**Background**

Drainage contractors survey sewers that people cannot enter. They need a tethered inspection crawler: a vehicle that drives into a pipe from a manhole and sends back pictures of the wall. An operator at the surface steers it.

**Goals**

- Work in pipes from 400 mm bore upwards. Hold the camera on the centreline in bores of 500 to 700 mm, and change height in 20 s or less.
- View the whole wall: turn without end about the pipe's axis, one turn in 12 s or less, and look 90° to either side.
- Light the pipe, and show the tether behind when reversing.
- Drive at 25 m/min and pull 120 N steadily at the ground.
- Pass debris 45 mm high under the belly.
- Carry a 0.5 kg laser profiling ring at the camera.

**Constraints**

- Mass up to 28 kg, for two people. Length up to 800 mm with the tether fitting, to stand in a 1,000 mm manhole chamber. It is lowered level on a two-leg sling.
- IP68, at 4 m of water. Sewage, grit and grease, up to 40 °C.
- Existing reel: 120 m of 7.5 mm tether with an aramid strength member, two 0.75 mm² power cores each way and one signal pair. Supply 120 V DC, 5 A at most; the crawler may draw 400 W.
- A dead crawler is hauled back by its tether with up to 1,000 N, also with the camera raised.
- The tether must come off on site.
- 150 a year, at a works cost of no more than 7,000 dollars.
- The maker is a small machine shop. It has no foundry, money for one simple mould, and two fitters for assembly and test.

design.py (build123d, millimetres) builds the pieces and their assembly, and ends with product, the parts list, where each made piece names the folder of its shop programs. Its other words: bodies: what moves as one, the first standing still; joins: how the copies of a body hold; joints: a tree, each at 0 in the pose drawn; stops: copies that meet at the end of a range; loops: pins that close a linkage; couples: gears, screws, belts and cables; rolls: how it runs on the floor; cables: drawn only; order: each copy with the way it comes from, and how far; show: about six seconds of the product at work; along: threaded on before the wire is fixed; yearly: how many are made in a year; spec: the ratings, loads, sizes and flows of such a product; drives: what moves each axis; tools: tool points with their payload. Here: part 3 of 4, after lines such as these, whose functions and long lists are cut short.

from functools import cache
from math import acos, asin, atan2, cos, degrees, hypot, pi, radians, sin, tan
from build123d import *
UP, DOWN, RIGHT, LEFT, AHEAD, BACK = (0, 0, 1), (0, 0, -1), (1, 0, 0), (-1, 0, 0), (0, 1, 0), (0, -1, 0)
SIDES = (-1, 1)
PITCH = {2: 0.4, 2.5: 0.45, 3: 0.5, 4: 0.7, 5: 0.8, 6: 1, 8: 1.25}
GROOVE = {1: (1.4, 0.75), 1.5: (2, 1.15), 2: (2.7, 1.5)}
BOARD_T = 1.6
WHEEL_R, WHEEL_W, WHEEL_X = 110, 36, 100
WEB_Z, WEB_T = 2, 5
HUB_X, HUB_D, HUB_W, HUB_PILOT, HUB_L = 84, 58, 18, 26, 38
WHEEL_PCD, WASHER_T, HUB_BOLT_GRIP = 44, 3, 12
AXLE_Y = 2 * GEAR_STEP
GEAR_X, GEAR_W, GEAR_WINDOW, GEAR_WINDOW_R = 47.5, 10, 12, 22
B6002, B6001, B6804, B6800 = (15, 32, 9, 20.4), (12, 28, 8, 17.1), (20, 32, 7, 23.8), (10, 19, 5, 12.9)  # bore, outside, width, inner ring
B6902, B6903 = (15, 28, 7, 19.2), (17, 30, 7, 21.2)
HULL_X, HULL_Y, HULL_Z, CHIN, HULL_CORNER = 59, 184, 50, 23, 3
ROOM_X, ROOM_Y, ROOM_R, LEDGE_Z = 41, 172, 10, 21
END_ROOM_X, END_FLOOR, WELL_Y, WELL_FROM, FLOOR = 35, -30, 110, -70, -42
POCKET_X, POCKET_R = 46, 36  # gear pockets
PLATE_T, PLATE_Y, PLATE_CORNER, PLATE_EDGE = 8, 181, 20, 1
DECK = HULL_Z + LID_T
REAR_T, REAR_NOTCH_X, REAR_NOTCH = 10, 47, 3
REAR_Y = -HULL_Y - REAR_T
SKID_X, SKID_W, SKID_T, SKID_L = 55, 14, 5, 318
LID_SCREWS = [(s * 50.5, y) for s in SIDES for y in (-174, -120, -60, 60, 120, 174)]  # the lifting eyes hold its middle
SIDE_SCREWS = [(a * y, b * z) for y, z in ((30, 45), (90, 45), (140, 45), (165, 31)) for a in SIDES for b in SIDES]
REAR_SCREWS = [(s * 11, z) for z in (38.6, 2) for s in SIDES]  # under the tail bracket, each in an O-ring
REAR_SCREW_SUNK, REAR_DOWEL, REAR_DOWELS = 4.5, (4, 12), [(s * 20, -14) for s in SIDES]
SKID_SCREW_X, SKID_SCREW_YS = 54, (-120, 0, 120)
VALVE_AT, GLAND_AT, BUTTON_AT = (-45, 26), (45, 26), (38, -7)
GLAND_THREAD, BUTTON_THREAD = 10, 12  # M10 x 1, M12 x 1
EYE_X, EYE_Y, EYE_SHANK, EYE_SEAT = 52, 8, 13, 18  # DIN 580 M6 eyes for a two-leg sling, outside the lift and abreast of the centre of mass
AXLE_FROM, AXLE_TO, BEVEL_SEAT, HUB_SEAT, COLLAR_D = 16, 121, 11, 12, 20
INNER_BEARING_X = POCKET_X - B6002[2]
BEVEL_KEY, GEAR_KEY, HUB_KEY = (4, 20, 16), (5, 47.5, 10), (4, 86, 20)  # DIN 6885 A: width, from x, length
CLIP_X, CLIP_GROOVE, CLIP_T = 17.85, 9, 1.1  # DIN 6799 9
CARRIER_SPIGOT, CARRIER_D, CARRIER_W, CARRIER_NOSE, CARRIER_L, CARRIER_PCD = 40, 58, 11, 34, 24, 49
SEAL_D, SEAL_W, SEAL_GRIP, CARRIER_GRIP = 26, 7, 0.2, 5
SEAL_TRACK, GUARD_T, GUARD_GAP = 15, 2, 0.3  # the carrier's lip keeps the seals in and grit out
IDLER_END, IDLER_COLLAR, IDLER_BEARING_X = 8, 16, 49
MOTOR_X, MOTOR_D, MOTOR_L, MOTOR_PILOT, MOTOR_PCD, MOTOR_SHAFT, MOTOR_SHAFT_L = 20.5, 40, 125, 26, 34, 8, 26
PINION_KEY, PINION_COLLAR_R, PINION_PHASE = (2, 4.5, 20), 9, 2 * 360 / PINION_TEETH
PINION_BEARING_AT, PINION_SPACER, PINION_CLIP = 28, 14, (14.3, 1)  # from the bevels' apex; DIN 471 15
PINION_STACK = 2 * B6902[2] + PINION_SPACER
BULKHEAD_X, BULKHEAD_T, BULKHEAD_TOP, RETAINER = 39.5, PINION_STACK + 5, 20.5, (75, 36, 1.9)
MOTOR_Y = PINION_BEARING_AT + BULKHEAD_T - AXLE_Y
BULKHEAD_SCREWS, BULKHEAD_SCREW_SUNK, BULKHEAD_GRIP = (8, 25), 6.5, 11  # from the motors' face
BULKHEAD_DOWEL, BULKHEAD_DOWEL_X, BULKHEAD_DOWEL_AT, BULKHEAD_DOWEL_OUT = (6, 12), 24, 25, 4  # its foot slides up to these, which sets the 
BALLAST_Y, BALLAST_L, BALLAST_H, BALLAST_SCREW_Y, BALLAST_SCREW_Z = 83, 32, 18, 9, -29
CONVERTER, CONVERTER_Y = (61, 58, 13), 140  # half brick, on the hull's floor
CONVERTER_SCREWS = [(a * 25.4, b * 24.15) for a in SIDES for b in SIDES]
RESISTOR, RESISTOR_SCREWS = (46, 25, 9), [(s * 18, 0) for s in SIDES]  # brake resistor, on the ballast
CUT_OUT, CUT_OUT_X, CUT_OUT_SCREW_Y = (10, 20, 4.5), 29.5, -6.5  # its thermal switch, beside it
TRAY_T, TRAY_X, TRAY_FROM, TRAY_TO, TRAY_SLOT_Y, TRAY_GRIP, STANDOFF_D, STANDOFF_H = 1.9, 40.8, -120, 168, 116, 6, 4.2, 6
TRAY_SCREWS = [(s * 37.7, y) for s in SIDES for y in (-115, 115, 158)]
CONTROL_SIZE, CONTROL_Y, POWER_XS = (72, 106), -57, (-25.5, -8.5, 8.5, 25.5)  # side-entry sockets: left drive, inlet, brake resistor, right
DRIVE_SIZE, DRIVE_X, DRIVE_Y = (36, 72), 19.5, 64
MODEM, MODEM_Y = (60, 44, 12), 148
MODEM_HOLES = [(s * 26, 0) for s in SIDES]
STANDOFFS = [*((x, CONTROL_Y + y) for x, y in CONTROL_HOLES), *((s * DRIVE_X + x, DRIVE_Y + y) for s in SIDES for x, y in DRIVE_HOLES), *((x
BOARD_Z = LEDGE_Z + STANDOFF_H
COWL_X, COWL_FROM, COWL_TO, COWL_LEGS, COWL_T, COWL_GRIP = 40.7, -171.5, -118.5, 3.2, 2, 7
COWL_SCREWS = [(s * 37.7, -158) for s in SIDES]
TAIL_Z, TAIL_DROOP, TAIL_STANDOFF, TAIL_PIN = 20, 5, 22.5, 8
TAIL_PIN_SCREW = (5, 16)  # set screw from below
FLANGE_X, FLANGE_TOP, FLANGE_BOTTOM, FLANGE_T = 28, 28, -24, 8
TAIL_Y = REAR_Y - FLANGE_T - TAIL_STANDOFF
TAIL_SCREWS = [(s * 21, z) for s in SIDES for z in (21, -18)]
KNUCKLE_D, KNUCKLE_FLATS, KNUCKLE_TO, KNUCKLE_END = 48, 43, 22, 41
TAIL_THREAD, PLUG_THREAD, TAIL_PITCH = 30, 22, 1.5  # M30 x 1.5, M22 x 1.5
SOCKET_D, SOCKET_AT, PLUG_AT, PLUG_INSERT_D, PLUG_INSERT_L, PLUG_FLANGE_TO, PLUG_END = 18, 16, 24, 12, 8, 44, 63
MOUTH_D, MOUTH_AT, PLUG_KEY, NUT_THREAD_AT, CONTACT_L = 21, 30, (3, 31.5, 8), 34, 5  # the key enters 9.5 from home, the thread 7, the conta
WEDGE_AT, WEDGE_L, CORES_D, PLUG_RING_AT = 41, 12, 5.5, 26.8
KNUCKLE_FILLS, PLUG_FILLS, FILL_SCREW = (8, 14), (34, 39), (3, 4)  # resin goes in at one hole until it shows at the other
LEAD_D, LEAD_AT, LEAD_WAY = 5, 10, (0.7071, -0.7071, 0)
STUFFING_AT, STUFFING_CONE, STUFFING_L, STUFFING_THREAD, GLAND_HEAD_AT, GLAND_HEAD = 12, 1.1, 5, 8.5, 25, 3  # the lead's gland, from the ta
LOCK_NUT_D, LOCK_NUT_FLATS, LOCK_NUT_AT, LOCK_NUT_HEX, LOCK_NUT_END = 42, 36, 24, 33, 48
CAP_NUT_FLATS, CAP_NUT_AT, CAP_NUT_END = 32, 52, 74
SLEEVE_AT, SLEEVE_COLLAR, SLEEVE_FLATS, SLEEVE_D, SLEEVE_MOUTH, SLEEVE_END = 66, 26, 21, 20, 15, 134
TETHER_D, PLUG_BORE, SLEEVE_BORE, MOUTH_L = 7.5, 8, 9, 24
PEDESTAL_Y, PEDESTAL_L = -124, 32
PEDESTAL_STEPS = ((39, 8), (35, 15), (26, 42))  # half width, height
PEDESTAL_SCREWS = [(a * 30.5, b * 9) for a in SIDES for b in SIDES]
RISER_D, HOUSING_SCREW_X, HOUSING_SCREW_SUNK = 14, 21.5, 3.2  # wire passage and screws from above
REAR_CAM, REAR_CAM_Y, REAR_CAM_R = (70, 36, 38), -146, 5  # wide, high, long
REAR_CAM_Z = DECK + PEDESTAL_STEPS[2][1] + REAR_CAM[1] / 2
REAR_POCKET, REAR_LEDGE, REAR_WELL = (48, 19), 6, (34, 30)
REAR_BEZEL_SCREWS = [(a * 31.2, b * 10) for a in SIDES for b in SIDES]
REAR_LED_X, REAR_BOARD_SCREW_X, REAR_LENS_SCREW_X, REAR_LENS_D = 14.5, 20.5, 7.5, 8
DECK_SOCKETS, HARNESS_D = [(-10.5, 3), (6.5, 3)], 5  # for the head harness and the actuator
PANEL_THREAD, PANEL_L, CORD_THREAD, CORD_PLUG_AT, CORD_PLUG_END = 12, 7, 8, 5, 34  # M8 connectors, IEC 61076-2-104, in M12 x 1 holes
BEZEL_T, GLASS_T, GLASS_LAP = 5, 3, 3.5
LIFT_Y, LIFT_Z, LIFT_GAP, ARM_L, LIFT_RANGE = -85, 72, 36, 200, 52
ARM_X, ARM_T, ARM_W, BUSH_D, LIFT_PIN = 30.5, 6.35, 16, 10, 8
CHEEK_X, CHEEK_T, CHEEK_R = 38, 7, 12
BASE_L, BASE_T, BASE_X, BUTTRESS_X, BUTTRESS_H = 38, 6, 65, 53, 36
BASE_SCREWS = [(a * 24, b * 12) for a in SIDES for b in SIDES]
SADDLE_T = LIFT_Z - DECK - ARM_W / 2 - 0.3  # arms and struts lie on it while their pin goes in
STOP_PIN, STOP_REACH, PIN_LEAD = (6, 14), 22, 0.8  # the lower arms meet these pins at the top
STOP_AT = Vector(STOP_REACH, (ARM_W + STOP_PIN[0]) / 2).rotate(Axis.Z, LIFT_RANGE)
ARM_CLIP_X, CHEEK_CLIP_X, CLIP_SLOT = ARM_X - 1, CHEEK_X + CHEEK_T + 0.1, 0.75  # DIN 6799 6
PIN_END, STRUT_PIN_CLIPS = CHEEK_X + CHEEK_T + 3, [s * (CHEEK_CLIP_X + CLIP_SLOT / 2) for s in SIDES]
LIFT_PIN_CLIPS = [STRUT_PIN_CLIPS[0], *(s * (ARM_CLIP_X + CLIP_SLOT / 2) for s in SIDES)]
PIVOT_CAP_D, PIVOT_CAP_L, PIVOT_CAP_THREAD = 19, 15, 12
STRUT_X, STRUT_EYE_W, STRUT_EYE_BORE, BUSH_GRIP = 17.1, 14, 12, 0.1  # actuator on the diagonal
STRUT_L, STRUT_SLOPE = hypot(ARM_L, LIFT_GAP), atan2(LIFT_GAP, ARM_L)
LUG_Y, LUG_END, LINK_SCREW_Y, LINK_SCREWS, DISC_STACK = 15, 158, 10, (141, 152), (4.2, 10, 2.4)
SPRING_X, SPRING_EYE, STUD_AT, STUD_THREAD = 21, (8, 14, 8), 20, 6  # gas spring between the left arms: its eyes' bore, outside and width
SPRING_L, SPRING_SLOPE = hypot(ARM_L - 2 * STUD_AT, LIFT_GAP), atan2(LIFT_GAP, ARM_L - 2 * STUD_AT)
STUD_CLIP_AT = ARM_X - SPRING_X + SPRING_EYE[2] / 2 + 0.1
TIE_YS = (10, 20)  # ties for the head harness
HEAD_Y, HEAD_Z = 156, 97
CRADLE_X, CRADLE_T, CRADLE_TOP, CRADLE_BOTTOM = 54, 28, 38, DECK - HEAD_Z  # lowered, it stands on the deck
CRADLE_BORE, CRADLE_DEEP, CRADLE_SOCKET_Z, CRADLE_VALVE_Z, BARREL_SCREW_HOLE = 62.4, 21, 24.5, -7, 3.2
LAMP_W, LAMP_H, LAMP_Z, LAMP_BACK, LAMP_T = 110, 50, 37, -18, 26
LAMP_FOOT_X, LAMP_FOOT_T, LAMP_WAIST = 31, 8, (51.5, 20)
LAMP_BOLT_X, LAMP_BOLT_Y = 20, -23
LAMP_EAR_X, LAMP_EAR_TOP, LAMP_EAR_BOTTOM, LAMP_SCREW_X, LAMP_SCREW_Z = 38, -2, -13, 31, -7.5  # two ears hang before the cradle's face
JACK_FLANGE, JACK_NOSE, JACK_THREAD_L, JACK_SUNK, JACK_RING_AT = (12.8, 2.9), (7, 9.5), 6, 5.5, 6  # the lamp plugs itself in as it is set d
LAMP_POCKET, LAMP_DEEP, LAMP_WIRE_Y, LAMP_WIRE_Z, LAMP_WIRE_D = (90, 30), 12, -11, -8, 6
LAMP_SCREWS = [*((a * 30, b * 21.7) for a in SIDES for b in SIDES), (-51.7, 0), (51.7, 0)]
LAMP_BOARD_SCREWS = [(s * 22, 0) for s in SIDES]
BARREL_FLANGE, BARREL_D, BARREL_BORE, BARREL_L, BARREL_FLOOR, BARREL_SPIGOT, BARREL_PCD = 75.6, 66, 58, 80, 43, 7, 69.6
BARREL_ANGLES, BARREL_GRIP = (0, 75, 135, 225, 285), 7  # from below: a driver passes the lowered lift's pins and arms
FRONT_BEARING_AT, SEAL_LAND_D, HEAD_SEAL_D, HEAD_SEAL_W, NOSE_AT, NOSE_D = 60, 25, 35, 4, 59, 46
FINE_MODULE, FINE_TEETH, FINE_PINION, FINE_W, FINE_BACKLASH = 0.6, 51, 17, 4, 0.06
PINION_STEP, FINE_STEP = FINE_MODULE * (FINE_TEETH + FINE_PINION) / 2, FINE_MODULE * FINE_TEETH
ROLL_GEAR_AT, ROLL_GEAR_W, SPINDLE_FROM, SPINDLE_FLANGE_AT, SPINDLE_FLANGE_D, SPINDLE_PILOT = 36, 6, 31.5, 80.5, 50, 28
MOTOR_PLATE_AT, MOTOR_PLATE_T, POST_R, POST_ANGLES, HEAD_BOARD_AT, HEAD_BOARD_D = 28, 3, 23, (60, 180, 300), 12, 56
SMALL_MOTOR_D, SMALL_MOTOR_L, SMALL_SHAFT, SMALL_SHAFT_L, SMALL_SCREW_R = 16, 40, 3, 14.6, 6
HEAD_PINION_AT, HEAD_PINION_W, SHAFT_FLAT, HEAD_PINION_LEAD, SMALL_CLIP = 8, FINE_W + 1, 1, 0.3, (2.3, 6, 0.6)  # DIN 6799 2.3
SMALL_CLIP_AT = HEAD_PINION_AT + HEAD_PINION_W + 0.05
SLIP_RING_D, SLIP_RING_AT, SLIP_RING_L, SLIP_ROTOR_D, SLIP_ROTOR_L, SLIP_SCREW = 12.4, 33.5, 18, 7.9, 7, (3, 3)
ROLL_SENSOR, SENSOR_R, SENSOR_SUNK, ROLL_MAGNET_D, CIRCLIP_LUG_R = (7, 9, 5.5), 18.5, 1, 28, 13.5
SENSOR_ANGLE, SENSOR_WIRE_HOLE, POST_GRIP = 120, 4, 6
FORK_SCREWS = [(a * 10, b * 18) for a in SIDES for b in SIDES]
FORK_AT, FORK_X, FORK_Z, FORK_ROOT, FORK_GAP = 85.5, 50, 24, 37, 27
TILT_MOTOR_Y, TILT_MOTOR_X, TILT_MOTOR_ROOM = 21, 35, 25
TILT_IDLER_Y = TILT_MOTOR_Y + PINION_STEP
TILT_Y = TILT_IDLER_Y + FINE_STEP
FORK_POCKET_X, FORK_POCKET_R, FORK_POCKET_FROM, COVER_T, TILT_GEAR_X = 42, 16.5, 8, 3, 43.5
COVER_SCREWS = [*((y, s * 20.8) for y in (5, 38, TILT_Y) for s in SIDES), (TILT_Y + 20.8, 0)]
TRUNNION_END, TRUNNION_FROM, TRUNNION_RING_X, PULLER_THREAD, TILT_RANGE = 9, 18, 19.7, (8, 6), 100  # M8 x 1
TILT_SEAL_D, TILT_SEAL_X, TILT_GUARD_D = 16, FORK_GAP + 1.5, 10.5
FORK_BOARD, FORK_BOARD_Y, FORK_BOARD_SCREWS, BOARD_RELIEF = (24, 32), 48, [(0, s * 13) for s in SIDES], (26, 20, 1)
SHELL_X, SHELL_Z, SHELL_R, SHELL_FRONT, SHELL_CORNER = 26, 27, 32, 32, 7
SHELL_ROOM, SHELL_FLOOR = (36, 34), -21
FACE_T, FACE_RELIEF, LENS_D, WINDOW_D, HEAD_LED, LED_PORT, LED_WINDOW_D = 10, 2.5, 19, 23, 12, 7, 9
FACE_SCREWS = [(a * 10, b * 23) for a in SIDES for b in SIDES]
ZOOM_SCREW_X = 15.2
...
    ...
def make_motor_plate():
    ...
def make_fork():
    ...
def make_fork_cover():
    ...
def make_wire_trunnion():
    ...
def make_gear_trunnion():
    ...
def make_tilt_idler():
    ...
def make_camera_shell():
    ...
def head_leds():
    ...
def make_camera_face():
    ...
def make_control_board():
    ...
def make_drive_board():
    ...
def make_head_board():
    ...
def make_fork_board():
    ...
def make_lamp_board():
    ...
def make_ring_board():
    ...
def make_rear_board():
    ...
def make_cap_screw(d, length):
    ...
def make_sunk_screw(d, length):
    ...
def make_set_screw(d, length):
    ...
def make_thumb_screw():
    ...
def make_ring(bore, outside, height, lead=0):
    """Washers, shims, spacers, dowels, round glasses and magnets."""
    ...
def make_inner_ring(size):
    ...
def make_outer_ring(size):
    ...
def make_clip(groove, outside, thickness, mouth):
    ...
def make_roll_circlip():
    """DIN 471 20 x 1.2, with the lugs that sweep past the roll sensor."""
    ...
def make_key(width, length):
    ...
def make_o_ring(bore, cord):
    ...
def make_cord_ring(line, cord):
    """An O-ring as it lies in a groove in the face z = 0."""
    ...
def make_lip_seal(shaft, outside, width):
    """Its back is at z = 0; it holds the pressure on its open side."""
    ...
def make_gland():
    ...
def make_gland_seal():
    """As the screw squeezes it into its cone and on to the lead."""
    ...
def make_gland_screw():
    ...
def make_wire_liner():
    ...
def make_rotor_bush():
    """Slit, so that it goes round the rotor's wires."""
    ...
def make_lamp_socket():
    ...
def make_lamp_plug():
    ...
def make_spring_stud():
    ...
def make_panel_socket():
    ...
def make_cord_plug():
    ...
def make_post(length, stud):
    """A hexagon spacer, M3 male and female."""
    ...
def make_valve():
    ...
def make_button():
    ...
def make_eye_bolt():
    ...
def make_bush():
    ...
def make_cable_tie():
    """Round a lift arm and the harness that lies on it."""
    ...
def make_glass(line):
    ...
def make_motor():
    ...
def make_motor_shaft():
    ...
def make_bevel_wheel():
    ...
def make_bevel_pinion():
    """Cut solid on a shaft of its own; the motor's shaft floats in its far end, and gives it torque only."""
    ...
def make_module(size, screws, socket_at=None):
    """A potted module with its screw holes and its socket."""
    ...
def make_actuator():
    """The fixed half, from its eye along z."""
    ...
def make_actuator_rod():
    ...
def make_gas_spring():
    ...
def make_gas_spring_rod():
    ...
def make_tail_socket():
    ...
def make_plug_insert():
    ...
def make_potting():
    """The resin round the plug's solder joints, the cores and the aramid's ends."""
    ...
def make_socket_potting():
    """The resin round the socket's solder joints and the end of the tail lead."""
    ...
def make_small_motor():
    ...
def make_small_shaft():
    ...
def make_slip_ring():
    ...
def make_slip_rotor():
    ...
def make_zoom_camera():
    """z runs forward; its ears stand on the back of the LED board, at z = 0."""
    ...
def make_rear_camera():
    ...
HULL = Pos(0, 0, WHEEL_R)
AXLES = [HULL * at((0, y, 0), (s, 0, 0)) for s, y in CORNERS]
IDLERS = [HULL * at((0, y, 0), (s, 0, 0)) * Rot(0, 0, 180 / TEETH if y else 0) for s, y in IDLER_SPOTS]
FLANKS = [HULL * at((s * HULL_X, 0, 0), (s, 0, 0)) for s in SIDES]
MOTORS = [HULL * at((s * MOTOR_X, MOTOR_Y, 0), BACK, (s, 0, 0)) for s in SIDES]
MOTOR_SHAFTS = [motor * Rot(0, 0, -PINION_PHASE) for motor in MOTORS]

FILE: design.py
PINIONS = [HULL * at((s * MOTOR_X, -AXLE_Y, 0), AHEAD, (s, 0, 0)) * Rot(0, 0, PINION_PHASE) for s in SIDES]
BULKHEAD = HULL * at((0, MOTOR_Y, 0), BACK)
BALLAST = HULL * Pos(0, BALLAST_Y, FLOOR)
STERN = HULL * at((0, -HULL_Y, 0), BACK)
BRACKET = HULL * at((0, REAR_Y, TAIL_Z), BACK)
TAIL = HULL * at((0, TAIL_Y, TAIL_Z), (0, -cos(radians(TAIL_DROOP)), -sin(radians(TAIL_DROOP))))
LEAD_GLAND = TAIL * at(on_lead(0), LEAD_WAY)
PEDESTAL = HULL * Pos(0, PEDESTAL_Y, DECK)
REAR_EYE = HULL * at((0, REAR_CAM_Y, REAR_CAM_Z), BACK)
BASE = HULL * Pos(0, LIFT_Y, DECK)
PIVOTS = [HULL * at((0, LIFT_Y + y, LIFT_Z + z), RIGHT) for y in (0, ARM_L) for z in (0, LIFT_GAP)]  # lower and upper, on the base and on the cradle
ARM_SPOTS = [(s, z) for z in (0, LIFT_GAP) for s in SIDES]
ARM_NAMES = ["lower left arm", "lower right arm", "upper left arm", "upper right arm"]
ARMS = [HULL * at((s * ARM_X, LIFT_Y + ARM_L / 2, LIFT_Z + z), (s, 0, 0)) for s, z in ARM_SPOTS]
DIAGONAL = Vector(0, cos(STRUT_SLOPE), sin(STRUT_SLOPE))
ACTUATOR = HULL * at((STRUT_X, LIFT_Y, LIFT_Z), DIAGONAL)
STUDS = [HULL * at((-ARM_X, LIFT_Y + y, LIFT_Z + z), RIGHT) for y, z in ((STUD_AT, 0), (ARM_L - STUD_AT, LIFT_GAP))]  # on the lower and the upper left arm
GAS_SPRING = HULL * at((-SPRING_X, LIFT_Y + ARM_L - STUD_AT, LIFT_Z + LIFT_GAP), (0, -cos(SPRING_SLOPE), -sin(SPRING_SLOPE)))
LINK_CLAMPS = [ACTUATOR * at((-STRUT_EYE_W / 2, LINK_SCREW_Y, z), LEFT) for z in LINK_SCREWS]
CRADLE = HULL * Pos(0, HEAD_Y, HEAD_Z)
LAMP = CRADLE * Pos(0, 0, CRADLE_TOP)
JACK = LAMP * Pos(0, LAMP_WIRE_Y, 0)
LAMP_FACE = LAMP * at((0, LAMP_BACK + LAMP_T, LAMP_Z), AHEAD)
ROLL = CRADLE * at((0, 0, 0), AHEAD, DOWN)
ROLL_MOTOR = ROLL * Pos(PINION_STEP, 0, MOTOR_PLATE_AT)
FORK = CRADLE * Pos(0, FORK_AT, 0)
FORK_SIDES = [FORK * at((s * FORK_X, 0, 0), (s, 0, 0)) for s in SIDES]
FORK_SEAT = FORK * at((-FORK_POCKET_X, FORK_BOARD_Y, 0), LEFT)
TILT_MOTOR = FORK * at((TILT_MOTOR_X, TILT_MOTOR_Y, 0), RIGHT)
SHELL = FORK * Pos(0, TILT_Y, 0)
TRUNNIONS = [SHELL * at((0, 0, 0), (s, 0, 0)) for s in SIDES]
FACE = SHELL * at((0, SHELL_FRONT, 0), AHEAD)
OVER = Rot(180, 0, 0)
POINTS_UP = Rot(0, 0, 30)


def on(frame, z, spots=((0, 0),), turned_over=False):
    """Places in a frame, at a height."""
    return [frame * Pos(x, y, z) * (OVER if turned_over else Location()) for x, y in spots]


def each(frames, z=0, spots=((0, 0),)):
    return [place for frame in frames for place in on(frame, z, spots)]


def back_to_back(frames, z):
    """Two lip seals whose backs meet at a height: the lower faces down, the upper up."""
    return [place for frame in frames for over in (True, False) for place in on(frame, z, turned_over=over)]


def on_pin(frame, grooves):
    """E-clips in the middle of their grooves."""
    return [frame * Pos(0, 0, z - 0.35) for z in grooves]


def copies(places, piece):
    return [place * piece for place in places]


def keys(frames, shaft, width, start, length):
    return copies([frame * at((shaft / 2 - 0.6 * width, 0, start + length / 2), RIGHT, UP) for frame in frames], make_key(width, length))


if __name__ == "__main__":
    carrier_face = HULL_X + PLATE_T + CARRIER_W
    pinion_bearings = [place for pinion in PINIONS for z in (0, B6902[2] + PINION_SPACER) for place in on(pinion, PINION_BEARING_AT + z)]
    roll_bearings = [ROLL * Pos(0, 0, z) for z in (BARREL_FLOOR, FRONT_BEARING_AT)]
    tilt_bearings = each(TRUNNIONS, FORK_POCKET_X - B6800[2])
    small_motors = [ROLL_MOTOR, TILT_MOTOR]
    on_face = 0.75 - GROOVE[1.5][1]
    harness_socket, actuator_socket = on(REAR_EYE, -REAR_CAM[2], DECK_SOCKETS, True)
    sockets = [harness_socket, CRADLE * at((0, -CRADLE_T, CRADLE_SOCKET_Z), BACK)]
    clips = [*on_pin(PIVOTS[1] * Rot(0, 0, -90), LIFT_PIN_CLIPS), *on_pin(PIVOTS[2], LIFT_PIN_CLIPS), *on_pin(PIVOTS[3], STRUT_PIN_CLIPS),
             *(place for stud in STUDS for place in on_pin(stud * Rot(0, 0, -90), [STUD_CLIP_AT + CLIP_SLOT / 2]))]
    fills = [*(TAIL * at((0, -KNUCKLE_FLATS / 2, z), BACK) for z in KNUCKLE_FILLS), *(TAIL * at((0.2 - MOUTH_D / 2, 0, z), LEFT) for z in PLUG_FILLS)]
    assembly = Compound(children=[
        HULL * make_hull(),  # Hull-1
        HULL * Pos(0, 0, HULL_Z) * make_lid(),  # Lid-1
        HULL * Pos(0, 0, HULL_Z) * make_cord_ring(room_line(), 2),  # Lid seal-1
        *copies(on(HULL, DECK, LID_SCREWS), make_cap_screw(4, 14)),  # Lid screw
        *copies(FLANKS, make_side_plate()),  # Side plate
        *copies(FLANKS, make_cord_ring(pocket_line(), 2)),  # Side seal
        *copies(each(FLANKS, PLATE_T - 4.2, SIDE_SCREWS), make_cap_screw(4, 12)),  # Side screw
        STERN * make_rear_plate(),  # Rear plate-1
        STERN * make_cord_ring(bay_line(), 2),  # Rear seal-1
        *copies(on(STERN, -REAR_DOWEL[1] / 2, REAR_DOWELS), make_ring(0, *REAR_DOWEL, 0.4)),  # Rear dowel
        *copies(on(STERN, -on_face, REAR_SCREWS), make_o_ring(6, 1.5)),  # Screw ring
        *copies(on(STERN, REAR_T - REAR_SCREW_SUNK, REAR_SCREWS), make_cap_screw(4, 12)),  # Rear screw
        *copies([STERN * Pos(*VALVE_AT, REAR_T) * POINTS_UP, CRADLE * at((0, -CRADLE_T, CRADLE_VALVE_Z), BACK)], make_valve()),  # Fill valve
        STERN * Pos(*BUTTON_AT, REAR_T) * make_button(),  # Power button-1
        STERN * Pos(*GLAND_AT, REAR_T) * POINTS_UP * make_gland(),  # Gland-1
        *copies(sockets, make_panel_socket()),  # Panel socket
        *copies(sockets, make_cord_plug()),  # Cord plug
        actuator_socket * make_panel_socket(),  # Lift socket-1
        actuator_socket * make_cord_plug(),  # Lift plug-1
        *copies([HULL * at((s * SKID_X, 0, -HULL_Z), DOWN, (0, s, 0)) for s in SIDES], make_skid()),  # Skid
        *copies(on(HULL, -HULL_Z - SKID_T, [(s * SKID_SCREW_X, y) for s in SIDES for y in SKID_SCREW_YS], True), make_sunk_screw(4, 12)),  # Skid screw
        *copies(on(HULL, DECK, [(s * EYE_X, EYE_Y) for s in SIDES]), make_eye_bolt()),  # Lifting eye

        BULKHEAD * make_bulkhead(),  # Bulkhead-1
        *copies([HULL * Pos(x, y, z + BULKHEAD_DOWEL_OUT - BULKHEAD_DOWEL[1]) for x, y, z in bulkhead_dowels()], make_ring(0, *BULKHEAD_DOWEL, 0.5)),  # Bulkhead dowel
        *copies([HULL * Pos(x, y, BULKHEAD_TOP - BULKHEAD_SCREW_SUNK) for x, y, _ in bulkhead_screws()], make_cap_screw(6, 55)),  # Bulkhead screw
        BULKHEAD * Pos(0, 0, BULKHEAD_T) * make_bearing_retainer(),  # Bearing retainer-1
        *copies([HULL * at(p, LEFT) for p in cross_screws()], make_sunk_screw(4, 12)),  # Cross screw
        *copies(MOTORS, make_motor()),  # Drive motor
        *copies(MOTOR_SHAFTS, make_motor_shaft()),  # Drive motor shaft
        *keys(MOTOR_SHAFTS, MOTOR_SHAFT, *PINION_KEY),  # Pinion key
        *copies(on(BULKHEAD, BULKHEAD_T + RETAINER[2], motor_screws()), make_cap_screw(3, 40)),  # Motor screw
        *copies(PINIONS, make_bevel_pinion()),  # Bevel pinion
        *copies(pinion_bearings, make_inner_ring(B6902)),  # Pinion bearing inner
        *copies(pinion_bearings, make_outer_ring(B6902)),  # Pinion bearing outer
        *copies(each(PINIONS, PINION_BEARING_AT + B6902[2]), make_pinion_spacer()),  # Pinion spacer
        *copies(each(PINIONS, PINION_BEARING_AT + PINION_STACK), make_clip(PINION_CLIP[0], 18.7, PINION_CLIP[1], 2.5)),  # Pinion circlip
        *copies(each(AXLES[::2], MOTOR_X), make_bevel_wheel()),  # Bevel wheel
        *keys(AXLES[::2], BEVEL_SEAT, *BEVEL_KEY),  # Bevel key
        *copies([a * Pos(0, 0, CLIP_X) * Rot(0, 0, -90 * s) for a, s in zip(AXLES[::2], SIDES)], make_clip(CLIP_GROOVE, 18.5, CLIP_T, 7.6)),  # Bevel clip
        *copies(AXLES, make_axle()),  # Axle
        *copies(each(AXLES, INNER_BEARING_X), make_inner_ring(B6002)),  # Axle bearing inner
        *copies(each(AXLES, INNER_BEARING_X), make_outer_ring(B6002)),  # Axle bearing outer
        *copies(each(AXLES, HULL_X), make_inner_ring(B6903)),  # Carrier bearing inner
        *copies(each(AXLES, HULL_X), make_outer_ring(B6903)),  # Carrier bearing outer
        *copies(each(AXLES, POCKET_X), make_ring(15.1, COLLAR_D, GEAR_X - POCKET_X)),  # Axle shim
        *copies(each(AXLES, GEAR_X), make_axle_gear()),  # Axle gear
        *keys(AXLES, B6002[0], *GEAR_KEY),  # Gear key
        *copies(IDLERS, make_idler_pin()),  # Idler pin
        *copies(each(IDLERS, GEAR_X), make_idler()),  # Idler
        *copies(each(IDLERS, IDLER_BEARING_X), make_inner_ring(B6001)),  # Idler bearing inner
        *copies(each(IDLERS, IDLER_BEARING_X), make_outer_ring(B6001)),  # Idler bearing outer
        *copies(each(IDLERS, HULL_X - 1.7), make_ring(8.4, 16, 1.6)),  # Idler washer
        *copies(each(AXLES, HULL_X), make_seal_carrier()),  # Seal carrier
        *copies(each(AXLES, HULL_X + PLATE_T / 2), make_o_ring(37.5, 1.5)),  # Carrier ring
        *copies(back_to_back(AXLES, HULL_X + CARRIER_L - GUARD_T - SEAL_W), make_lip_seal(SEAL_TRACK, SEAL_D, SEAL_W)),  # Axle seal
        *copies(each(AXLES, carrier_face, circle_of(CARRIER_PCD)), make_cap_screw(3, 16)),  # Carrier screw
        *copies(each(AXLES, HUB_X), make_hub()),  # Hub
        *keys(AXLES, HUB_SEAT, *HUB_KEY),  # Hub key
        *copies(each(AXLES, HUB_X + HUB_L), make_ring(6.4, 17, WASHER_T)),  # Hub washer
        *copies(each(AXLES, HUB_X + HUB_L + WASHER_T), make_cap_screw(6, 16)),  # Hub bolt
        *copies(each(AXLES, WHEEL_X), make_wheel_disc()),  # Wheel disc
        *copies(each(AXLES, WHEEL_X), make_tyre()),  # Tyre
        *copies(each(AXLES, WHEEL_X + WEB_Z + WEB_T, circle_of(WHEEL_PCD)), make_cap_screw(6, 16)),  # Wheel screw

        BALLAST * make_ballast(),  # Ballast-1
        BALLAST * Pos(0, 0, BALLAST_H) * make_module(RESISTOR, RESISTOR_SCREWS),  # Brake resistor-1
        *copies(on(BALLAST, BALLAST_H + RESISTOR[2], RESISTOR_SCREWS), make_cap_screw(3, 16)),  # Resistor screw
        BALLAST * Pos(CUT_OUT_X, 0, BALLAST_H) * make_module(CUT_OUT, [(0, CUT_OUT_SCREW_Y)]),  # Brake cut-out-1
        BALLAST * Pos(CUT_OUT_X, CUT_OUT_SCREW_Y, BALLAST_H + CUT_OUT[2]) * make_cap_screw(3, 10),  # Cut-out screw-1
        HULL * Pos(0, CONVERTER_Y, END_FLOOR) * make_module(CONVERTER, CONVERTER_SCREWS, (0, -18)),  # Converter-1
        *copies([HULL * Pos(x, y, z + CONVERTER[2]) for x, y, z in converter_screws()], make_cap_screw(3, 20)),  # Converter screw
        HULL * Pos(0, -158, END_FLOOR) * make_module((40, 24, 10), ()),  # Desiccant-1
        HULL * Pos(0, 0, LEDGE_Z) * make_tray(),  # Tray-1
        *copies(on(HULL, LEDGE_Z + TRAY_T, TRAY_SCREWS), make_cap_screw(3, 8)),  # Tray screw
        HULL * Pos(0, 0, LEDGE_Z) * make_gear_guard(),  # Gear guard-1
        *copies(on(HULL, LEDGE_Z + COWL_LEGS + COWL_T, COWL_SCREWS), make_cap_screw(3, 12)),  # Guard screw
        *copies(on(HULL, LEDGE_Z, STANDOFFS), make_ring(3, STANDOFF_D, STANDOFF_H)),  # Standoff
        HULL * Pos(0, CONTROL_Y, BOARD_Z) * make_control_board(),  # Control board-1
        *copies(on(HULL, BOARD_Z, [(s * DRIVE_X, DRIVE_Y) for s in SIDES]), make_drive_board()),  # Drive board
        HULL * Pos(0, MODEM_Y, BOARD_Z) * make_module(MODEM, MODEM_HOLES),  # Modem-1
        *copies(on(HULL, BOARD_Z + BOARD_T, STANDOFFS), make_cap_screw(3, 6)),  # Board screw

        BRACKET * make_tail_bracket(),  # Tail bracket-1
        *copies(on(BRACKET, FLANGE_T - 4, TAIL_SCREWS), make_cap_screw(4, 10)),  # Tail screw
        TAIL * make_knuckle(),  # Knuckle-1
        TAIL * at((-30, 0, 0), RIGHT) * make_ring(0, TAIL_PIN, 60, 0.6),  # Tail pin-1
        TAIL * at((0, -TAIL_PIN / 2 - TAIL_PIN_SCREW[1], 0), BACK) * make_set_screw(*TAIL_PIN_SCREW),  # Tail pin screw-1
        TAIL * make_socket_potting(),  # Socket potting-1
        TAIL * Pos(0, 0, SOCKET_AT) * make_tail_socket(),  # Tail socket-1
        LEAD_GLAND * make_gland_seal(),  # Gland seal-1
        LEAD_GLAND * make_gland_screw(),  # Gland screw-1
        *copies(fills, make_set_screw(*FILL_SCREW)),  # Fill screw
        TAIL * Pos(0, 0, PLUG_AT) * make_plug_insert(),  # Plug insert-1
        TAIL * make_plug_body(),  # Plug body-1
        *keys([TAIL], MOUTH_D, *PLUG_KEY),  # Plug key
        TAIL * make_tether_wedge(),  # Tether wedge-1
        TAIL * make_potting(),  # Potting-1
        TAIL * Pos(0, 0, PLUG_RING_AT) * make_o_ring(15.5, 1.5),  # Plug ring-1
        TAIL * make_lock_nut(),  # Lock nut-1
        TAIL * make_cap_nut(),  # Cap nut-1
        TAIL * Pos(0, 0, PLUG_END - 0.25) * make_ring(TETHER_D, 20, SLEEVE_AT - PLUG_END + 0.5),  # Tether seal-1
        TAIL * make_sleeve(),  # Sleeve-1

        PEDESTAL * make_pedestal(),  # Pedestal-1
        *copies([PEDESTAL * Pos(0, 0, z) for z in (-on_face, PEDESTAL_STEPS[2][1] + on_face)], make_o_ring(18, 1.5)),  # Pedestal ring
        *copies(on(PEDESTAL, PEDESTAL_STEPS[1][1] - 2, PEDESTAL_SCREWS), make_cap_screw(4, 20)),  # Pedestal screw
        *copies(on(PEDESTAL, PEDESTAL_STEPS[2][1] + REAR_CAM[1] - HOUSING_SCREW_SUNK, [(s * HOUSING_SCREW_X, 0) for s in SIDES]), make_cap_screw(3, 40)),  # Housing screw
        REAR_EYE * make_rear_housing(),  # Rear housing-1
        REAR_EYE * Pos(0, 0, -REAR_LEDGE) * make_rear_board(),  # Rear board-1
        REAR_EYE * Pos(0, 0, -REAR_LEDGE) * make_rear_camera(),  # Rear camera-1
        *copies(on(REAR_EYE, BOARD_T - REAR_LEDGE, [(s * x, 0) for x in (REAR_LENS_SCREW_X, REAR_BOARD_SCREW_X) for s in SIDES]), make_cap_screw(2, 6)),  # Rear board screw
        REAR_EYE * make_cord_ring(rear_window_line(), 1.5),  # Rear window seal-1
        REAR_EYE * make_glass(rear_window_line),  # Rear window-1
        REAR_EYE * make_rear_bezel(),  # Rear bezel-1
        *copies(on(REAR_EYE, BEZEL_T, REAR_BEZEL_SCREWS), make_cap_screw(2.5, 10)),  # Rear bezel screw

        BASE * make_lift_base(),  # Lift base-1
        *copies(on(BASE, SADDLE_T, BASE_SCREWS), make_sunk_screw(5, 16)),  # Base screw
        *copies([HULL * at((s * (CHEEK_X + CHEEK_T), LIFT_Y + STOP_AT.X, LIFT_Z + STOP_AT.Y), (-s, 0, 0)) for s in SIDES], make_ring(0, *STOP_PIN, 0.5)),  # Stop pin
        PIVOTS[0] * make_base_pin(),  # Base pin-1
        *copies([HULL * at((s * BUTTRESS_X, LIFT_Y, LIFT_Z), (s, 0, 0)) for s in SIDES], make_pivot_cap()),  # Pivot cap
        *copies(PIVOTS[1:3], make_lift_pin()),  # Lift pin
        PIVOTS[3] * make_strut_pin(),  # Strut pin-1
        *copies(clips, make_clip(6, 12, 0.7, 5.2)),  # Lift clip
        *copies(ARMS, make_lift_arm()),  # Lift arm
        *copies(each(ARMS, 0, [(s * ARM_L / 2, 0) for s in SIDES]), make_bush()),  # Lift bush
        *copies([HULL * at((-ARM_X - ARM_T / 2, y, LIFT_Z + LIFT_GAP), BACK) for y in TIE_YS], make_cable_tie()),  # Cable tie
        ACTUATOR * make_actuator(),  # Actuator-1
        ACTUATOR * make_actuator_rod(),  # Actuator rod-1
        ACTUATOR * make_slip_link(),  # Slip link-1
        *copies(LINK_CLAMPS, make_ring(*DISC_STACK)),  # Link spring
        *copies(each(LINK_CLAMPS, DISC_STACK[2]), make_cap_screw(4, 16)),  # Link screw
        *copies(PIVOTS[::3], make_eye_bush()),  # Eye bush
        *copies(STUDS, make_spring_stud()),  # Spring stud
        GAS_SPRING * make_gas_spring(),  # Gas spring-1
        GAS_SPRING * make_gas_spring_rod(),  # Gas spring rod-1
        CRADLE * make_cradle(),  # Cradle-1
        *copies([CRADLE * at((18, -CRADLE_DEEP, 0), AHEAD), SHELL * at((0, SHELL_FLOOR, 0), AHEAD)], make_module((12, 24, 8), ())),  # Head desiccant

        LAMP * make_lamp_housing(),  # Lamp housing-1
        JACK * make_lamp_socket(),  # Lamp socket-1
        JACK * Pos(0, 0, JACK_RING_AT) * make_o_ring(5.5, 1),  # Lamp foot ring-1
        JACK * make_lamp_plug(),  # Lamp plug-1
        *copies([LAMP * at((s * LAMP_SCREW_X, LAMP_BACK + LAMP_T, LAMP_SCREW_Z), AHEAD) for s in SIDES], make_cap_screw(4, 16)),  # Lamp screw
        *copies(on(LAMP, LAMP_FOOT_T, [(s * LAMP_BOLT_X, LAMP_BOLT_Y) for s in SIDES]), make_thumb_screw()),  # Lamp bolt
        LAMP_FACE * Pos(0, 0, -LAMP_DEEP) * make_lamp_board(),  # Lamp board-1
        *copies(on(LAMP_FACE, BOARD_T - LAMP_DEEP, LAMP_BOARD_SCREWS), make_cap_screw(2.5, 6)),  # Lamp board screw
        LAMP_FACE * make_cord_ring(lamp_line(), 1.5),  # Lamp seal-1
        LAMP_FACE * make_glass(lamp_line),  # Lamp window-1
        LAMP_FACE * make_lamp_bezel(),  # Lamp bezel-1
        *copies(on(LAMP_FACE, BEZEL_T, LAMP_SCREWS), make_cap_screw(2.5, 10)),  # Lamp bezel screw

        ROLL * make_barrel(),  # Barrel-1
        ROLL * Pos(0, 0, -BARREL_SPIGOT / 2) * make_o_ring(60, 1.5),  # Barrel ring-1
        *copies(on(ROLL, -CRADLE_T, barrel_screws(), True), make_cap_screw(3, CRADLE_T + BARREL_GRIP)),  # Barrel screw
        *copies(roll_bearings, make_inner_ring(B6804)),  # Roll bearing inner
        *copies(roll_bearings, make_outer_ring(B6804)),  # Roll bearing outer
        *copies(back_to_back([ROLL], BARREL_L - HEAD_SEAL_W), make_lip_seal(SEAL_LAND_D, HEAD_SEAL_D, HEAD_SEAL_W)),  # Roll seal
        ROLL * make_spindle(),  # Spindle-1
        ROLL * Pos(0, 0, ROLL_GEAR_AT + ROLL_GEAR_W) * make_ring(20.1, 23.5, 1),  # Roll shim-1
        ROLL * Pos(0, 0, ROLL_GEAR_AT) * make_roll_gear(),  # Roll gear-1
        *keys([ROLL], B6804[0], 3, ROLL_GEAR_AT, ROLL_GEAR_W),  # Roll key
        ROLL * Pos(0, 0, ROLL_GEAR_AT - 2) * make_ring(20.1, ROLL_MAGNET_D, 2),  # Roll magnet-1
        ROLL * Pos(0, 0, ROLL_GEAR_AT - 3.2) * make_roll_circlip(),  # Roll circlip-1
        *copies(on(ROLL, BARREL_FLOOR, posts(), True), make_post(BARREL_FLOOR - MOTOR_PLATE_AT - MOTOR_PLATE_T, POST_GRIP)),  # Plate spacer
        ROLL * Pos(0, 0, MOTOR_PLATE_AT) * make_motor_plate(),  # Motor plate-1
        ROLL * Pos(*sensor_wire(), MOTOR_PLATE_AT) * make_ring(2.5, SENSOR_WIRE_HOLE + 0.1, MOTOR_PLATE_T),  # Plate grommet-1

        ROLL * Rot(0, 0, SENSOR_ANGLE) * Pos(SENSOR_R, 0, MOTOR_PLATE_AT + MOTOR_PLATE_T - SENSOR_SUNK) * make_module(ROLL_SENSOR, ()),  # Roll sensor-1
        *copies(small_motors, make_small_motor()),  # Head motor
        *copies(small_motors, make_small_shaft()),  # Head motor shaft
        *copies(each(small_motors, HEAD_PINION_AT), make_head_pinion()),  # Head pinion
        *copies(each(small_motors, SMALL_CLIP_AT), make_clip(*SMALL_CLIP, 1.94)),  # Head pinion clip
        *copies(on(ROLL_MOTOR, MOTOR_PLATE_T, [(0, s * SMALL_SCREW_R) for s in SIDES]), make_sunk_screw(2, 6)),  # Roll motor screw
        ROLL * Pos(0, 0, SLIP_RING_AT) * make_slip_ring(),  # Slip ring-1
        ROLL * Pos(0, 0, SLIP_RING_AT) * make_slip_rotor(),  # Slip ring rotor-1
        ROLL * Pos(0, 0, MOTOR_PLATE_AT) * make_rotor_bush(),  # Rotor bush-1
        ROLL * at((-SLIP_RING_D / 2 - SLIP_SCREW[1], 0, ROLL_GEAR_AT + ROLL_GEAR_W / 2), LEFT) * make_set_screw(*SLIP_SCREW),  # Slip ring screw-1
        *copies(on(ROLL, MOTOR_PLATE_AT, posts(), True), make_post(MOTOR_PLATE_AT - HEAD_BOARD_AT, 8)),  # Board spacer
        ROLL * Pos(0, 0, HEAD_BOARD_AT) * OVER * make_head_board(),  # Head board-1
        *copies(on(ROLL, HEAD_BOARD_AT - BOARD_T, posts(), True), make_cap_screw(3, 6)),  # Post screw

        FORK * make_fork(),  # Fork-1
        FORK_SEAT * make_fork_board(),  # Fork board-1
        *copies(on(FORK_SEAT, BOARD_T, FORK_BOARD_SCREWS), make_cap_screw(2, 6)),  # Fork board screw
        ROLL * Pos(0, 0, FORK_AT + 2.5) * make_o_ring(25.5, 1.5),  # Fork ring-1
        *copies(on(ROLL, SPINDLE_FLANGE_AT, [(z, x) for x, z in FORK_SCREWS], True), make_sunk_screw(3, 12)),  # Fork screw
        *copies(FORK_SIDES, make_fork_cover()),  # Fork cover
        *copies(FORK_SIDES, make_cord_ring(cover_line(), 1)),  # Cover seal
        *copies(each(FORK_SIDES, COVER_T, COVER_SCREWS), make_sunk_screw(2, 8)),  # Cover screw
        *copies(on(TILT_MOTOR, FORK_POCKET_X - TILT_MOTOR_X, [(0, s * SMALL_SCREW_R) for s in SIDES]), make_sunk_screw(2, 10)),  # Tilt motor screw
        FORK * at((FORK_POCKET_X - 5, TILT_IDLER_Y, 0), RIGHT) * make_ring(0, 4, 12, 0.4),  # Tilt idler pin-1
        FORK * at((FORK_POCKET_X + 0.15, TILT_IDLER_Y, 0), RIGHT) * make_tilt_idler(),  # Tilt idler-1
        *copies(tilt_bearings, make_inner_ring(B6800)),  # Tilt bearing inner
        *copies(tilt_bearings, make_outer_ring(B6800)),  # Tilt bearing outer
        TRUNNIONS[0] * make_wire_trunnion(),  # Wire trunnion-1
        TRUNNIONS[0] * make_wire_liner(),  # Wire liner-1
        TRUNNIONS[1] * make_gear_trunnion(),  # Gear trunnion-1
        *copies(each(TRUNNIONS, TRUNNION_RING_X), make_o_ring(TRUNNION_END - 2 * GROOVE[1][1], 1)),  # Trunnion ring
        *copies(back_to_back(TRUNNIONS, TILT_SEAL_X + HEAD_SEAL_W), make_lip_seal(B6800[0], TILT_SEAL_D, HEAD_SEAL_W)),  # Tilt seal
        TRUNNIONS[1] * Pos(0, 0, TILT_GEAR_X + FINE_W - 2) * make_ring(0, 6, 2),  # Tilt magnet-1
        TRUNNIONS[1] * Pos(0, 0, FORK_X) * OVER * make_module((10, 10, 1.6), ()),  # Tilt sensor-1
        SHELL * make_camera_shell(),  # Camera shell-1
        FACE * make_cord_ring(shell_line(), 1),  # Face seal-1
        FACE * make_camera_face(),  # Camera face-1
        *copies(on(FACE, FACE_T - 2.2, FACE_SCREWS), make_cap_screw(2, 12)),  # Face screw
        FACE * Pos(0, 0, FACE_T - 3) * make_ring(0, WINDOW_D, 2.5),  # Camera window-1
        *copies(on(FACE, FACE_T - 3, head_leds()), make_ring(0, LED_WINDOW_D, 2.5)),  # LED window
        FACE * Pos(0, 0, -BOARD_T) * make_ring_board(),  # Ring board-1
        FACE * Pos(0, 0, -BOARD_T) * make_zoom_camera(),  # Zoom camera-1
        *copies(on(FACE, -BOARD_T - 4, [(s * ZOOM_SCREW_X, 0) for s in SIDES], True), make_cap_screw(2, 10)),  # Zoom screw
    ])


# The product

def named(piece, *numbers):
    """Copies by number: a count, or the first and the last."""
    first, last = numbers if len(numbers) == 2 else (1, numbers[0] if numbers else 1)
    return [f"{piece}-{k}" for k in range(first, last + 1)]


def share(piece, count, k):
    """The copies of the k-th of several like sets."""
    return named(piece, count * k + 1, count * (k + 1))


def one(*pieces, k=1):
    return [f"{piece}-{k}" for piece in pieces]


def spot(frame, *point):
    return [round(v, 3) for v in (frame * Pos(*point)).position]


def heading(frame, way=UP):
    return [round(v, 5) for v in (frame * Pos(Vector(way).normalized())).position - frame.position]


def made(names, material, finish, **more):
    return {name: {"folder": name.lower().replace(" ", "_"), "material": material, "finish": finish, **more} for name in names}


def standard(name, *pieces, finish="stainless steel"):
    return {piece: {"bought": name, "finish": finish} for piece in pieces}


def unit(name, material, finish, grams, **more):
    return {"bought": name, "material": material, "finish": finish, "grams": grams, **more}


def thread(male, d, pitch, start, end):
    return {"male": male, "d": d, "pitch": pitch, "from": list(start), "to": list(end)}


def about_z(male, d, pitch, start, end):
    return {"threads": [thread(male, d, pitch, (0, 0, start), (0, 0, end))]}


def face_threads(spots, d, depth):
    return {"threads": [thread(False, d, PITCH[d], (x, y, 0), (x, y, -depth)) for x, y in spots]}


ALUMINIUM, STAINLESS = "aluminium 6061-T6", "stainless steel 316"
RED, BLACK, RUBBER = "#e01e46 anodised aluminium", "#26272e anodised aluminium", "black rubber"
DRIVE_MOTOR = "geared DC motor 40 mm, 24 V 75 W, 3300 rpm, 36:1, with Hall encoder"
HEAD_MOTOR = "geared DC motor 16 mm, 24 V 3 W, 157:1, with slip clutch, and a 3 mm D-shaft with clip groove"
LIFT_ACTUATOR = "linear actuator 24 V 15 W, 500 N, stroke 30, IP68, self-locking, plain 10 mm rod, with potentiometer, limit switches set 26 apart and a five-pole M8 cord"
LIFT_SPRING = "stainless gas spring 6/15, 180 N, stroke 60, 195 between its 8 mm eyes"
SLIP_RING = "capsule slip ring 12.4 mm, flangeless metal case, 12 ways, 2 A, with JST SH plugs on its leads"
HARNESS_POLES, LIFT_POLES = "six poles, A-coded, 1.5 A", "five poles, B-coded, 3 A"  # neither cord enters the other's socket

PIECES = {
    **made(["Hull", "Lid", "Side plate", "Rear plate", "Seal carrier", "Tail bracket", "Pedestal"], ALUMINIUM, RED),
    **made(["Wheel disc", "Rear housing", "Rear bezel", "Cradle", "Lamp housing", "Lamp bezel", "Barrel", "Fork", "Fork cover", "Camera shell", "Camera face"], ALUMINIUM, BLACK),
    **made(["Lift base"], ALUMINIUM, BLACK, threads=[thread(False, PIVOT_CAP_THREAD, 1, (s * BUTTRESS_X, 0, LIFT_Z - DECK), (s * (BUTTRESS_X - 7.2), 0, LIFT_Z - DECK)) for s in SIDES]),
    **made(["Pivot cap"], ALUMINIUM, BLACK, **about_z(True, PIVOT_CAP_THREAD, 1, -1.6, -5.5)),
    **made(["Bulkhead", "Motor plate"], ALUMINIUM, "aluminium"),
    **made(["Tray"], "aluminium 5052-H32", "aluminium"),
    **made(["Bearing retainer"], "stainless steel 304", "stainless steel"),
    **made(["Skid", "Eye bush"], "acetal (POM)", "black plastic"),
    **made(["Ballast"], "mild steel S235", "zinc steel"),
    **made(["Axle gear", "Idler"], "alloy steel 42CrMo4", "blackened steel"),
    **made(["Roll gear", "Tilt idler"], "brass C360", "brass"),
    **made(["Axle", "Lift pin", "Strut pin", "Base pin"], "stainless steel 420", "stainless steel"),
    **made(["Idler pin", "Pinion spacer", "Head pinion"], "stainless steel 303", "stainless steel"),
    **made(["Hub", "Spindle", "Wire trunnion", "Gear trunnion", "Tether wedge"], STAINLESS, "stainless steel"),
    **made(["Lift arm"], "stainless steel 304", "blackened steel"),
    **made(["Knuckle"], STAINLESS, "stainless steel", **about_z(True, TAIL_THREAD, TAIL_PITCH, KNUCKLE_TO + 3, KNUCKLE_END)),
    **made(["Lock nut"], STAINLESS, "stainless steel", **about_z(False, TAIL_THREAD, TAIL_PITCH, NUT_THREAD_AT, KNUCKLE_END)),
    **made(["Plug body"], STAINLESS, "stainless steel", **about_z(True, PLUG_THREAD, TAIL_PITCH, LOCK_NUT_END + 3, PLUG_END)),
    **made(["Cap nut"], STAINLESS, "stainless steel", **about_z(False, PLUG_THREAD, TAIL_PITCH, CAP_NUT_AT, CAP_NUT_END)),
    **made(["Sleeve"], STAINLESS, "stainless steel", **about_z(True, PLUG_THREAD, TAIL_PITCH, SLEEVE_AT, CAP_NUT_END - 2.5)),
    **made(["Tyre"], "rubber NBR", "#3a3835 rubber"),
    **made(["Control board", "Drive board", "Head board"], "FR4", "green"),
    **made(["Lamp board", "Ring board", "Rear board"], "FR4", "white"),
    **made(["Fork board"], "FR4", "green"),
    **made(["Slip link"], "phosphor bronze", "bronze"),
    **made(["Gear guard"], "PA12", "white plastic"),

    **standard("ISO4762 M2x6", "Rear board screw", "Fork board screw"), **standard("ISO4762 M2x10", "Zoom screw"), **standard("ISO4762 M2x12", "Face screw"),
    **standard("ISO4762 M2.5x6", "Lamp board screw"), **standard("ISO4762 M2.5x10", "Rear bezel screw", "Lamp bezel screw"),
    **standard("ISO4762 M3x6", "Board screw", "Post screw"), **standard("ISO4762 M3x8", "Tray screw"), **standard("ISO4762 M3x16", "Carrier screw", "Resistor screw"), **standard("ISO4762 M3x20", "Converter screw"),
    **standard("ISO4762 M3x10", "Cut-out screw"), **standard("ISO4762 M3x12", "Guard screw"), **standard("ISO4762 M3x35", "Barrel screw"), **standard("ISO4762 M3x40", "Housing screw", "Motor screw"),
    **standard("ISO4762 M4x10", "Tail screw"), **standard("ISO4762 M4x12", "Side screw", "Rear screw"), **standard("ISO4762 M4x14", "Lid screw"),
    **standard("ISO4762 M4x16", "Lamp screw", "Link screw"), **standard("ISO4762 M4x20", "Pedestal screw"),
    **standard("ISO4762 M6x16", "Wheel screw", "Hub bolt"), **standard("ISO4762 M6x55", "Bulkhead screw"),
    **standard("ISO10642 M2x6", "Roll motor screw"), **standard("ISO10642 M2x8", "Cover screw"), **standard("ISO10642 M2x10", "Tilt motor screw"),
    **standard("ISO10642 M3x12", "Fork screw"), **standard("ISO10642 M4x12", "Skid screw", "Cross screw"), **standard("ISO10642 M5x16", "Base screw"),
    **standard("ISO4026 M3x3", "Slip ring screw"), **standard("ISO4026 M3x4", "Fill screw"), **standard("ISO4026 M5x16", "Tail pin screw"),
    **standard("ISO7089 M8", "Idler washer"), **standard("STANDOFF M3x6", "Standoff"),
    **standard("ISO2338 8x60", "Tail pin"), **standard("ISO2338 4x12", "Tilt idler pin", "Rear dowel"), **standard("ISO2338 6x12", "Bulkhead dowel"), **standard("ISO2338 6x14", "Stop pin"),
    **standard("DIN6799 9", "Bevel clip"), **standard("DIN6799 6", "Lift clip"), **standard("DIN6799 2.3", "Head pinion clip"),
    **standard("BEARING 6002", "Axle bearing inner", "Axle bearing outer"), **standard("BEARING 6001", "Idler bearing inner", "Idler bearing outer"),
    **standard("BEARING 6804", "Roll bearing inner", "Roll bearing outer"), **standard("BEARING 6800", "Tilt bearing inner", "Tilt bearing outer"),
    **standard("BEARING 6902", "Pinion bearing inner", "Pinion bearing outer"), **standard("BEARING 6903", "Carrier bearing inner", "Carrier bearing outer"),
    **standard("MAGNET 6x2", "Tilt magnet"),
    **{piece: {"bought": f"ORING {size}", "finish": RUBBER} for piece, size in (("Carrier ring", "37.5x1.5"), ("Plug ring", "15.5x1.5"), ("Pedestal ring", "18x1.5"), ("Lamp foot ring", "5.5x1"),
                                                                                  ("Barrel ring", "60x1.5"), ("Fork ring", "25.5x1.5"), ("Trunnion ring", "7.5x1"), ("Screw ring", "6x1.5"))},
    **{piece: unit(f"NBR O-ring cord {cord} mm, spliced", "rubber NBR", RUBBER, grams) for piece, cord, grams in (("Lid seal", 2, 3), ("Side seal", 2, 3), ("Rear seal", 2, 1), ("Rear window seal", 1.5, 0.3),
                                                                                                                    ("Lamp seal", 1.5, 0.5), ("Cover seal", 1, 0.2), ("Face seal", 1, 0.1))},
    "Axle seal": unit("FKM spring-loaded shaft seal 15 x 26 x 7", "rubber FKM", "brown rubber", 5),
    "Roll seal": unit("FKM spring-loaded shaft seal 25 x 35 x 4", "rubber FKM", "brown rubber", 3),
    "Tilt seal": unit("FKM spring-loaded shaft seal 10 x 16 x 4", "rubber FKM", "brown rubber", 1),
    "Rotor bush": unit("slit flanged silicone bush 8 x 13 x 3", "silicone", "white rubber", 0.6),
    "Tether seal": unit("cable sealing washer 7.5 x 20 x 3.5", "rubber NBR", RUBBER, 1),
    **{piece: unit("polyurethane potting compound", "TPU", "black plastic", grams) for piece, grams in (("Potting", 1.2), ("Socket potting", 2))},
    "Gland": unit("IP68 cable gland M10 x 1, nickel-plated brass", "brass C360", "nickel", 12, **about_z(True, GLAND_THREAD, 1, 0, -7)),
    **{piece: unit(f"keyed M8 panel connector, {poles}, IP68, gas-tight, fixing thread M12 x 1, with seal and pigtail", "brass C360", "nickel", 12,
                   threads=[thread(True, PANEL_THREAD, 1, (0, 0, 0), (0, 0, -PANEL_L)), thread(True, CORD_THREAD, 1, (0, 0, 4), (0, 0, 11))])
       for piece, poles in (("Panel socket", HARNESS_POLES), ("Lift socket", LIFT_POLES))},
    **{piece: unit(f"keyed M8 plug moulded on its cord, {poles}, IP68", "brass C360", "black plastic", 8, **about_z(False, CORD_THREAD, 1, CORD_PLUG_AT, 11))
       for piece, poles in (("Cord plug", HARNESS_POLES), ("Lift plug", LIFT_POLES))},
    "Gland screw": unit("gland pressure screw M10 x 1 with captive thrust ring and trumpet mouth, for 5 mm cable", STAINLESS, "stainless steel", 4.5, **about_z(True, GLAND_THREAD, 1, GLAND_HEAD_AT, STUFFING_AT + STUFFING_L)),
    "Gland seal": unit("gland sealing insert 5 x 9, IP68", "rubber NBR", RUBBER, 0.3),
    "Lamp socket": unit("coaxial power connector, fixed half, two poles, 24 V 2 A, IP68, gas-tight, M10 x 1, with seal and pigtail", "brass C360", "nickel", 6, **about_z(True, GLAND_THREAD, 1, 0, -JACK_THREAD_L)),
    "Lamp plug": unit("coaxial power connector, mating half, two poles, 24 V 2 A, IP68, M10 x 1, with seal and pigtail", "brass C360", "nickel", 4, **about_z(True, GLAND_THREAD, 1, JACK_SUNK, JACK_SUNK + JACK_THREAD_L)),
    "Spring stud": unit("gas spring eye stud 8 mm, M6 x 6, with clip groove", STAINLESS, "stainless steel", 9, **about_z(True, STUD_THREAD, 1, 0, -6)),
    "Link spring": unit("stack of four stainless disc springs 10 x 4.2 x 0.5, 3 high when free, 270 N at 2.4", "stainless spring steel 301", "stainless steel", 1),
    "Wire liner": unit("flanged nylon cable bush 5 x 6 x 26, rounded mouth", "PA6", "white plastic", 0.4),
    "Fill valve": unit("gas fill valve M10 x 1 with seal and cap", "brass C360", "nickel", 16, **about_z(True, GLAND_THREAD, 1, 0, -8)),
    "Power button": unit("sealed latching push-button switch M12 x 1, 36 V 2 A, IP68", STAINLESS, "stainless steel", 10, **about_z(True, BUTTON_THREAD, 1, 0, -11)),
    "Lifting eye": unit("eye bolt DIN 580 M6, A4", STAINLESS, "stainless steel", 28, **about_z(True, 6, 1, 0, -EYE_SHANK)),
    "Lamp bolt": unit("brass thumb screw M4 x 14", "brass C360", "brass", 6, **about_z(True, 4, 0.7, 0, -14)),
    "Bevel key": unit("parallel key DIN 6885 A 4 x 4 x 16", "steel C45", "steel", 2), "Gear key": unit("parallel key DIN 6885 A 5 x 5 x 10", "steel C45", "steel", 2),
    "Hub key": unit("parallel key DIN 6885 A 4 x 4 x 20, A4", STAINLESS, "stainless steel", 2.4), "Roll key": unit("parallel key DIN 6885 A 3 x 3 x 6", "steel C45", "steel", 0.4),
    "Pinion key": unit("parallel key DIN 6885 A 2 x 2 x 20", "steel C45", "steel", 0.6), "Plug key": unit("parallel key DIN 6885 A 3 x 3 x 8, A4", STAINLESS, "stainless steel", 0.5),
    "Axle shim": unit("shim washer 15 x 20 x 1.5", "steel C45", "steel", 2), "Roll shim": unit("shim washer 20 x 23.5 x 1", "steel C45", "steel", 1),
    "Hub washer": unit("thick washer DIN 7349 6.4 x 17 x 3, A4", STAINLESS, "stainless steel", 4.6),
    "Roll circlip": unit("circlip DIN 471 20 x 1.2", "spring steel", "blackened steel", 1), "Pinion circlip": unit("circlip DIN 471 15 x 1", "spring steel", "blackened steel", 0.7),
    "Cable tie": unit("cable tie 3.6 x 100", "PA6", "black plastic", 0.4, flexible=True),
    "Lift bush": unit("flanged polymer plain bearing 8 x 10 x 7.5", "acetal (POM)", "dark grey plastic", 0.5),
    "Plate grommet": unit("nylon cable bush 2.5 x 4 x 3", "PA6", "black plastic", 0.1),
    **{piece: unit(f"hexagon spacer M3 x {length}, male and female", "brass C360", "nickel", length / 5, threads=[thread(True, 3, 0.5, (0, 0, 0), (0, 0, -stud)), thread(False, 3, 0.5, (0, 0, length), (0, 0, length - 6.5))])
       for piece, length, stud in (("Plate spacer", 12, POST_GRIP), ("Board spacer", 16, 8))},
    "Drive motor": unit(DRIVE_MOTOR, "steel C45", "blackened steel", 690, **face_threads(circle_of(MOTOR_PCD), 3, 8)),
    "Drive motor shaft": unit(DRIVE_MOTOR, "steel C45", "steel", 12),
    "Bevel pinion": unit("hardened bevel pinion shaft, module 1.5, 15 teeth, shank 15, keyed socket 8", "steel C45", "blackened steel", 55),
    "Bevel wheel": unit("hardened bevel gear, module 1.5, 30 teeth, bore 11 with keyway", "steel C45", "blackened steel", 72),
    "Head motor": unit(HEAD_MOTOR, "steel C45", "steel", 38, **face_threads([(0, s * SMALL_SCREW_R) for s in SIDES], 2, 4.5)),
    "Head motor shaft": unit(HEAD_MOTOR, "steel C45", "steel", 1),
    "Actuator": unit(LIFT_ACTUATOR, ALUMINIUM, BLACK, 260), "Actuator rod": unit(LIFT_ACTUATOR, STAINLESS, "stainless steel", 50),
    "Gas spring": unit(LIFT_SPRING, STAINLESS, "black paint", 60), "Gas spring rod": unit(LIFT_SPRING, STAINLESS, "stainless steel", 30),
    "Slip ring": unit(SLIP_RING, ALUMINIUM, "aluminium", 8), "Slip ring rotor": unit(SLIP_RING, "PC", "black plastic", 2),
    "Converter": unit("half-brick isolated DC converter, 66 to 160 V in, 24 V 500 W out, with remote on/off", ALUMINIUM, "black plastic", 130),
    "Brake resistor": unit("thick-film chassis resistor 3.3 ohm 250 W", ALUMINIUM, "black plastic", 30),
    "Brake cut-out": unit("bimetal thermal cut-out with fixing hole, opens at 80 C, 24 V DC 10 A", "PBT-GF30", "black plastic", 3),
    "Modem": unit("two-wire video and data modem module 24 V 3 W", "PC", "dark grey plastic", 45),
    "Desiccant": unit("self-adhesive silica gel cartridge", "PC", "white plastic", 10), "Head desiccant": unit("self-adhesive silica gel tablet", "PC", "white plastic", 2),
    "Tail socket": unit("keyed six-pole connector insert, pins with solder cups, 250 V 5 A", "PBT-GF30", "black plastic", 4),
    "Plug insert": unit("keyed six-pole connector insert, sockets with solder cups, 250 V 5 A", "PBT-GF30", "black plastic", 3),
    "Zoom camera": unit("zoom camera block 10 x, 1920 x 1080, autofocus, 24 V 2.5 W", "PC", "black plastic", 75),
    "Rear camera": unit("miniature colour camera module 24 V 1 W", "PC", "black plastic", 6, **face_threads([(s * REAR_LENS_SCREW_X, 0) for s in SIDES], 2, 6)),
    "Roll magnet": unit("two-pole ring magnet 20 x 28 x 2, magnetised across its diameter", "steel C45", "dark grey plastic", 2),
    "Roll sensor": unit("off-axis magnetic angle sensor module 3.3 V, absolute over a turn", "PC", "black plastic", 1),
    "Tilt sensor": unit("on-axis magnetic angle sensor module 3.3 V", "PC", "green plastic", 0.5),
    "Rear window": unit("toughened glass 55 x 26 x 3", "glass", "clear", 10), "Lamp window": unit("toughened glass 97 x 37 x 3", "glass", "clear", 25),
    "Camera window": unit("toughened glass disc 23 x 2.5", "glass", "clear", 3), "LED window": unit("toughened glass disc 9 x 2.5", "glass", "clear", 0.4),
}

SIDE_NAMES = ["left", "right"]
